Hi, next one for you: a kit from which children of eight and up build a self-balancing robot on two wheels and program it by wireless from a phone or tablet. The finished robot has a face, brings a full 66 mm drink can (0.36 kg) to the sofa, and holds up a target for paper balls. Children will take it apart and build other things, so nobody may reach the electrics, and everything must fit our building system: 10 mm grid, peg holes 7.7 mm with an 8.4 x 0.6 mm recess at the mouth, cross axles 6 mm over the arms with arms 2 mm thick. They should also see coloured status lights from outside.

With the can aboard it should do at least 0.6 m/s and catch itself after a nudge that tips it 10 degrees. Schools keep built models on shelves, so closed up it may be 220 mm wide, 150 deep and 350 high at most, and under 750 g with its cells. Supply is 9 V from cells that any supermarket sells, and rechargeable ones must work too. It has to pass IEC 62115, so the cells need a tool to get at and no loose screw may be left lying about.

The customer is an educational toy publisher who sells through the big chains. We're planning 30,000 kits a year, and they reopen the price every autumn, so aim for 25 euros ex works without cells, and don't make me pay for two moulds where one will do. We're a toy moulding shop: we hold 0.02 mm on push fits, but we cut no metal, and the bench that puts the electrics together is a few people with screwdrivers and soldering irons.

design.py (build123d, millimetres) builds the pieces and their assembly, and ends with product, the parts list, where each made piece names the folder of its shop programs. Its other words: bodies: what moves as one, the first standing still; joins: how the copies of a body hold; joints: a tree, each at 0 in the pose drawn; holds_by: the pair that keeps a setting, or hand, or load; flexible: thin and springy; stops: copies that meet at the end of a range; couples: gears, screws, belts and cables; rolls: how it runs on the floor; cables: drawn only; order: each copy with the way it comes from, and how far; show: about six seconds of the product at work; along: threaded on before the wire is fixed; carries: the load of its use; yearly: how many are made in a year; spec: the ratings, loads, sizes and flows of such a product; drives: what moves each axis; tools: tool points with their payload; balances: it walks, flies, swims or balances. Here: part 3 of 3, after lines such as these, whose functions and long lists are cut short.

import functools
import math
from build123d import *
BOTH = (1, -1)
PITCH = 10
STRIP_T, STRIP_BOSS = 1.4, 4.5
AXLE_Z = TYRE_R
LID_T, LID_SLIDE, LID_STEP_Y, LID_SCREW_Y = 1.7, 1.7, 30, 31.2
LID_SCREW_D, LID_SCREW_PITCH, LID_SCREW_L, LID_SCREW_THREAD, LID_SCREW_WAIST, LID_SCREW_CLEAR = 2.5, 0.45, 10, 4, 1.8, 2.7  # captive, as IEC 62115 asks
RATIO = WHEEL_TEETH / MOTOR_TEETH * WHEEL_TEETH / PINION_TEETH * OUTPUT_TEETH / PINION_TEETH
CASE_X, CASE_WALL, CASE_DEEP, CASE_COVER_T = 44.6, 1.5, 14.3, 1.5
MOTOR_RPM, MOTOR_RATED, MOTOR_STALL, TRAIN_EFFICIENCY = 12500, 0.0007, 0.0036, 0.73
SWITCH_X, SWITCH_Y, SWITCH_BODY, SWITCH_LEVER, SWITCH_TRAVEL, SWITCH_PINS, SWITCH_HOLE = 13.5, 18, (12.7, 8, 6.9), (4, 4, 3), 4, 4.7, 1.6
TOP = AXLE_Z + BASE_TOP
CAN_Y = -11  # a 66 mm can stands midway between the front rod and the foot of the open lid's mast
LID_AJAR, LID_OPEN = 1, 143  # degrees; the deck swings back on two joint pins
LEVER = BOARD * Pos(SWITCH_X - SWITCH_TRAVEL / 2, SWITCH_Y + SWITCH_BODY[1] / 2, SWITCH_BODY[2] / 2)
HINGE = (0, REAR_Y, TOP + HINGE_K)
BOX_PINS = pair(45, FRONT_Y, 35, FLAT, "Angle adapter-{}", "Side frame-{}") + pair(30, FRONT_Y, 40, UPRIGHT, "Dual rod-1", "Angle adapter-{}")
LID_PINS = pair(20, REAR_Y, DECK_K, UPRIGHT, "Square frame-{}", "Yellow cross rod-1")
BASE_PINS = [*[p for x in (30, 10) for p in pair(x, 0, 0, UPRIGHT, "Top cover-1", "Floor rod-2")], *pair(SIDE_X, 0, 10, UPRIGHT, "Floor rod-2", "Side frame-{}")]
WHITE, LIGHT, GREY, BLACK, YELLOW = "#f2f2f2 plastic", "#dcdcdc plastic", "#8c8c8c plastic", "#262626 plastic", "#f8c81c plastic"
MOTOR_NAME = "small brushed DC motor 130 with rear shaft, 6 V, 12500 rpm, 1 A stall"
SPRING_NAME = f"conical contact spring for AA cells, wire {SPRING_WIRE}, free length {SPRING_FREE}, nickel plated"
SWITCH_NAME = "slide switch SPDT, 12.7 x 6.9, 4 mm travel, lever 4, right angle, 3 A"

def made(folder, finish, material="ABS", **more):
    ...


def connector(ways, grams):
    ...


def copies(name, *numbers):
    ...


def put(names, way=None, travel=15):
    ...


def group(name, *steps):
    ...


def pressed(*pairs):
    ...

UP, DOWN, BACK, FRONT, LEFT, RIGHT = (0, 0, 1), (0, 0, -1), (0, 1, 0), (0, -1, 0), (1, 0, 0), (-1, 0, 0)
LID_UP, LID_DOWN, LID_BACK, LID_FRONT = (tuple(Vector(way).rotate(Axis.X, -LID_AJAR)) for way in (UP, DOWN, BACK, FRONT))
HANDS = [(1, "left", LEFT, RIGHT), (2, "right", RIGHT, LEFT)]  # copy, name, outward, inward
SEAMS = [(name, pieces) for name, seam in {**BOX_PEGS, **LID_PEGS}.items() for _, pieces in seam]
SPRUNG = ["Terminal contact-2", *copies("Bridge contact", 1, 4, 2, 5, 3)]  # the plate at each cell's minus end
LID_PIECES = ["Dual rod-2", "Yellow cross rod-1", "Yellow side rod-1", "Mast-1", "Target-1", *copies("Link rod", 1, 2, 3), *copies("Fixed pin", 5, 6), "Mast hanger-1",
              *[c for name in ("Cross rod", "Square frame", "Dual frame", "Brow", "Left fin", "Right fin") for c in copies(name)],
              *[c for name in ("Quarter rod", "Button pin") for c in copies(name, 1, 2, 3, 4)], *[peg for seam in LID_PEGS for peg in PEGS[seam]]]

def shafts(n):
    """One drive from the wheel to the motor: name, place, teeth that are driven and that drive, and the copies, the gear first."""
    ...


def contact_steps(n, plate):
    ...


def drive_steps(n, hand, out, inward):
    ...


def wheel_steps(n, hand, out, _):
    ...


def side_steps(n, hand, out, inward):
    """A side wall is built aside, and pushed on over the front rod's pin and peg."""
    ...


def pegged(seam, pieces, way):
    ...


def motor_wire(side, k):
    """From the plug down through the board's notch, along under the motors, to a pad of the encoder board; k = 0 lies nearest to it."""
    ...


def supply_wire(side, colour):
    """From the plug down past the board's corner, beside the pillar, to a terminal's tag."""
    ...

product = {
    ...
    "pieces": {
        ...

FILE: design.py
        "Output gear": made("output_gear", WHITE, "acetal (POM)"),
        "Motor pinion": made("motor_pinion", WHITE, "acetal (POM)"),
        "Switch cap": made("switch_cap", BLACK),
        "Main board": made("main_board", "green", "FR4"),
        "Encoder board": made("encoder_board", "green", "FR4"),
        "Bridge contact": made("bridge_contact", "nickel", "phosphor bronze", flexible=True),
        "Terminal contact": made("terminal_contact", "nickel", "phosphor bronze", flexible=True),
        "Axle": made("axle", BLACK),
        "Rim": made("rim", "#2aa9d2 plastic"),
        "Tyre": made("tyre", "black rubber", "TPE"),
        "Floor rod": made("rod_11", BLACK),
        "Lid rail": made("rod_5", BLACK),
        "Cross rod": made("rod_9", BLACK),
        "Guide rod": made("dual_rod_3", LIGHT),
        "Link rod": made("rod_5", LIGHT),
        "Yellow side rod": made("rod_5", YELLOW),
        "Yellow cross rod": made("rod_9", YELLOW),
        "Dual rod": made("dual_rod_9", LIGHT),
        "Mast hanger": made("dual_rod_3", LIGHT),
        "Side frame": made("side_frame", LIGHT),
        "Square frame": made("square_frame", LIGHT),
        "Dual frame": made("dual_frame", LIGHT),
        "Angle adapter": made("adapter", LIGHT),
        "Quarter rod": made("quarter_rod", LIGHT),
        "Floor strip": made("flexible_rod", GREY, "HDPE", flexible=True),
        "Mast": made("flexible_rod", GREY, "HDPE", flexible=True),
        "Front plate": made("front_plate", YELLOW),
        "Target": made("target", YELLOW),
        "Brow": made("brow", YELLOW),
        "Left fin": made("left_fin", YELLOW),
        "Right fin": made("right_fin", YELLOW),
        "Peg": made("peg", LIGHT),
        "Fixed pin": made("fixed_pin", "#b81c66 plastic"),
        "Base pin": made("fixed_pin", BLACK),
        "Joint pin": made("joint_pin", GREY),
        "Button pin": made("button_pin", GREY),
        "Motor": {"bought": MOTOR_NAME, "material": "steel", "finish": "zinc steel", "grams": 16.6},
        "Motor shaft": {"bought": MOTOR_NAME, "material": "steel", "finish": "steel", "grams": 1},
        "Encoder magnet": {"bought": "ring magnet 6 x 2 x 3, magnetised across, neodymium", "material": "neodymium magnet", "finish": "nickel", "grams": 0.57},
        "Gear pin": {"bought": "ISO2338 2x14"},
        "Cell": {"bought": "CELL AA", "grams": 23},
        "Cell spring": {"bought": SPRING_NAME, "material": "spring steel", "finish": "nickel", "grams": 0.11, "flexible": True},
        "Case screw": {"bought": "TAPPING 2.2x9.5"},
        "Lid screw": {"bought": "captive pan head screw M2.5 x 10, waisted shank, 4 mm of thread, cross recess", "material": "steel", "finish": "zinc steel", "grams": 0.5,
                      "threads": [{"male": True, "d": LID_SCREW_D, "pitch": LID_SCREW_PITCH, "from": [0, 0, LID_SCREW_THREAD - LID_SCREW_L], "to": [0, 0, -LID_SCREW_L]}]},
        "Retaining washer": {"bought": "nylon retaining washer for a captive M2.5 screw, 2 x 4.8 x 0.5", "material": "PA6", "finish": "white plastic", "grams": 0.01, "flexible": True},
        "Lid insert": {"bought": "INSERT M2.5x4"},
        "Cover screw": {"bought": "TAPPING 2.2x9.5"},
        "Pod screw": {"bought": "TAPPING 2.2x13"},
        "Motor header": connector(6, 0.4),
        "Motor plug": connector(6, 0.3),
        "Power header": connector(2, 0.2),
        "Power plug": connector(2, 0.1),
        "Switch body": {"bought": SWITCH_NAME, "material": "zinc steel", "finish": "zinc steel", "grams": 1.54},
        "Switch lever": {"bought": SWITCH_NAME, "material": "pom", "finish": "black plastic", "grams": 0.3},
    },
    "bodies": {
        "frame": ["Lower shell-1"],
        **{f"{hand} {name}": pieces for n, hand, *_ in HANDS for name, *_, pieces in shafts(n)},
        "lid": LID_PIECES,
        "switch": ["Switch lever-1", "Switch cap-1"],
    },
    "joins": [
        *pressed(*[(f"Peg-{n}", piece) for n, (_, pieces) in enumerate(SEAMS, 1) for piece in pieces]),
        *pressed(*[(f"Fixed pin-{n}", piece) for n, (_, pieces) in enumerate(BOX_PINS + LID_PINS, 1) for piece in pieces]),
        *pressed(*[(f"Base pin-{n}", piece) for n, (_, pieces) in enumerate(BASE_PINS, 1) for piece in pieces]),
        *pressed(*[(f"Gear pin-{n}", f"Gear case-{(n + 1) // 2}") for n in (1, 2, 3, 4)], ("Switch cap-1", "Switch lever-1")),
        *pressed(("Lid insert-1", "Lower shell-1")),  # set with a hot tip
        *pressed(*[(pin, piece) for pin in copies("Button pin") for piece in ("Target-1", "Mast-1")]),
        *pressed(*[(piece, "Dual frame-1") for piece in copies("Button pin", 3, 4) + copies("Quarter rod", 1, 2, 3, 4)]),
        *pressed(("Square frame-2", "Square frame-1"), ("Square frame-1", "Yellow side rod-1")),
        *pressed(*[(f"{a}-{n}", f"{b}-{n}") for n in (1, 2) for a, b in (("Lid rail", "Side frame"), ("Joint pin", "Side frame"), ("Axle", "Output gear"), ("Rim", "Axle"),
                                                                         ("Motor pinion", "Motor shaft"), ("Motor", "Gear case"))]),
        *pressed(*[(f"Tyre-{n}", f"Rim-{n}") for n in (1, 2)]),
        *[[f"Encoder magnet-{n}", f"Motor shaft-{n}", "glue"] for n in (1, 2)],
        *[[f"Encoder board-{n}", f"Motor-{n}", "solder"] for n in (1, 2)],
        *[[part, "Main board-1", "solder"] for part in (*copies("Motor header"), "Power header-1", "Switch body-1")],
        *[[f"Cell spring-{n}", plate, "solder"] for n, plate in enumerate(SPRUNG, 1)],
        *[[plate, "Lower shell-1", "clamp"] for plate in (*SPRUNG, "Terminal contact-1")],
    ],
    # The body's pitch about the axle (90 degrees each way, less where the basket meets the floor) and its yaw come from the two wheels and have no joint here
    "joints": [
        *[{"name": f"{hand} {name}", "type": "hinge", "on": "frame", "moves": f"{hand} {name}", "at": [out[0] * (CASE_X + CASE_DEEP / 2), out[0] * y, AXLE_Z + z], "axis": [1, 0, 0]}
          for n, hand, out, _ in HANDS for name, (y, z), *_ in shafts(n)],
        {"name": "lid", "type": "hinge", "on": "frame", "moves": "lid", "at": list(HINGE), "axis": [-1, 0, 0], "range": [-LID_AJAR, LID_OPEN - LID_AJAR], "holds_by": "posed"},
        {"name": "switch", "type": "slide", "on": "frame", "moves": "switch", "at": list(LEVER.position), "axis": [1, 0, 0], "range": [0, SWITCH_TRAVEL], "holds_by": ["Switch lever-1", "Switch body-1"]},
    ],
    "stops": [
        {"joint": "lid", "at": -LID_AJAR, "between": ["Dual frame-2", "Lid rail-1"]},
        {"joint": "lid", "at": LID_OPEN - LID_AJAR, "between": ["Yellow side rod-1", "Side frame-1"]},
        *[{"joint": "switch", "at": end, "between": ["Switch lever-1", "Switch body-1"]} for end in (0, SWITCH_TRAVEL)],
    ],
    "couples": [{"follows": f"{hand} {fast[0]}", "drive": f"{hand} {slow[0]}", "ratio": -slow[2] / fast[3], "between": [fast[4][0], slow[4][0]]}
                for n, hand, *_ in HANDS for slow, fast in zip(shafts(n), shafts(n)[1:])],
    # Torques at the motor's 6 V and 1 A through three spur stages; the speed is that without load
    "drives": [{"joint": f"{hand} wheel", "by": [f"Motor-{n}", f"Motor shaft-{n}"], "rated": round(MOTOR_RATED * RATIO * TRAIN_EFFICIENCY, 3),
                "peak": round(MOTOR_STALL * RATIO * TRAIN_EFFICIENCY, 3), "speed": round(MOTOR_RPM * 6 / RATIO)} for n, hand, *_ in HANDS],
    "tools": [{"on": "Floor strip-1", "at": [0, CAN_Y, TOP + PITCH + STRIP_BOSS], "payload_kg": 0.36}],  # a full can, which stands in the basket with the lid open
    "carries": [{"on": copies("Floor strip"), "newtons": 3.6}],
    "balances": True,
    "rolls": {"along": [0, -1, 0], "wheels": [[f"{hand} wheel", f"Tyre-{n}"] for n, hand, *_ in HANDS]},
    # Rails: VBAT, 9 V (7.2 V rechargeable) from six AA cells, 2 A at most, by the red and black wires from the terminals' tags to J1, then the 2 A fuse F1,
    #   polarity guard Q1 and the slide switch SW1, which is the stop: it cuts bridge and logic. 3V3, 80 mA, from the regulator U1; it feeds no motor.
    # Left motor: outputs B of the bridge U3 (1 A a side, on a heat pad; pulsed to 6 V, chopped at 1 A by the shunt R7), J2, red and black wires, and on its encoder board
    #   a resettable fuse that holds 0.3 A and trips from 0.6 A (a stalled motor draws 0.75 A). Right motor: outputs A, shunt R8, J3, the same.
    # The controller reads both shunts and the bridge's fault line, and shuts off a motor that has stalled for two seconds.
    # Encoders: 3V3, ground and two quadrature lines each, by the four middle wires of J2 and J3, to inputs of the controller U2.
    # Gyroscope and accelerometer U4 (I2C), Bluetooth module A1 (serial) and the lights sit on the main board. There is no brake and no fan.
    "cables": [*[motor_wire(side, k) for side in BOTH for k in range(6)], supply_wire(1, "red"), supply_wire(-1, "black")],
    # The wires are soldered to the encoder boards and the terminals' tags, and crimped in their plugs, before the main board goes in; they have no steps
    "order": [
        put("Lower shell-1"), put("Lid insert-1", UP, 30),
        *[step for n, plate in enumerate(SPRUNG, 1) for step in contact_steps(n, plate)], put("Terminal contact-1", DOWN, 30),
        *[step for hand in HANDS for step in drive_steps(*hand)],
        put(copies("Pod screw", 1, 2, 3, 4), UP, 25),
        group("board", put("Main board-1"), put([*copies("Motor header"), "Power header-1"], UP), put(["Switch body-1", "Switch lever-1"], UP)),
        put("@board", UP, 25), put(copies("Motor plug"), FRONT), put("Power plug-1", BACK),
        put("Top cover-1", UP, 45), put(copies("Cover screw", 1, 2, 3, 4), DOWN, 60), put("Switch cap-1", BACK),
        put(copies("Cell", 2, 4, 6), DOWN, 25), put(copies("Cell", 1, 3, 5), DOWN, 25),
        group("battery lid", put("Battery lid-1"), put("Retaining washer-1", UP)), {"put": ["@battery lid"], "path": [[0, LID_SLIDE, 0], [0, 0, -15]]}, put("Lid screw-1", DOWN),
        *[step for hand in HANDS for step in wheel_steps(*hand)],
        group("rear deck", put("Square frame-1"), put("Square frame-2", RIGHT), put("Yellow side rod-1", LEFT)),
        group("target", put("Target-1"), put(copies("Button pin"), LID_FRONT)),
        group("lid", put("Dual frame-1"), *pegged("deck", "Dual frame-2", LID_BACK), put(copies("Button pin", 3, 4), LID_DOWN),
              put(copies("Quarter rod"), LID_DOWN), put(copies("Quarter rod", 3, 4), LID_DOWN), *pegged("chin", "Link rod-3", LID_DOWN), *pegged("front cross rod", "Cross rod-1", LID_DOWN),
              *pegged("front links", copies("Link rod"), LID_DOWN), *pegged("rear links", "Cross rod-2", LID_UP), *pegged("rear cross rod", "@rear deck", LID_UP),
              put(copies("Fixed pin", 5, 6), LID_DOWN), put("Yellow cross rod-1", LID_DOWN), *pegged("hinge rod", "Dual rod-2", LID_DOWN),
              *pegged("hanger", "Mast hanger-1", LID_DOWN), *pegged("mast", "Mast-1", LID_BACK), put("@target", LID_FRONT), *pegged("brows", copies("Brow"), LID_UP)),
        # The lid goes in between the side walls, so that each joint pin's collar is shut in
        group("basket", put("Dual rod-1"), put(copies("Fixed pin", 3, 4), DOWN), put(copies("Angle adapter"), DOWN), *side_steps(*HANDS[0]),
              put("Joint pin-1", RIGHT), put("@lid", RIGHT, 25), put("Joint pin-2", RIGHT),
              *side_steps(*HANDS[1]), *pegged("front plate", "Front plate-1", FRONT), *pegged("fins", ["Left fin-2", "Right fin-2"], LID_DOWN), put(["Left fin-1", "Right fin-1"], LID_DOWN),
              put(copies("Base pin", 5, 6), DOWN), *pegged("sides", copies("Floor rod", 1, 2, 3), DOWN), *pegged("strips", copies("Floor strip"), UP)),
        put(copies("Base pin", 1, 2, 3, 4), UP), put("@basket", UP),
    ],
    "show": [
        {"move": {"switch": SWITCH_TRAVEL}, "light": True, "seconds": 0.4},
        {"move": {"roll": -15}, "seconds": 0.4},
        {"move": {"roll": 260}, "seconds": 1.7},
        {"move": {"lid": 70}, "seconds": 0.9},
        {"move": {"lid": 0}, "seconds": 0.9},
        {"move": {"roll": 0}, "seconds": 1.7},
    ],
    "spec": {"grams": 615, "volts": 9},
}
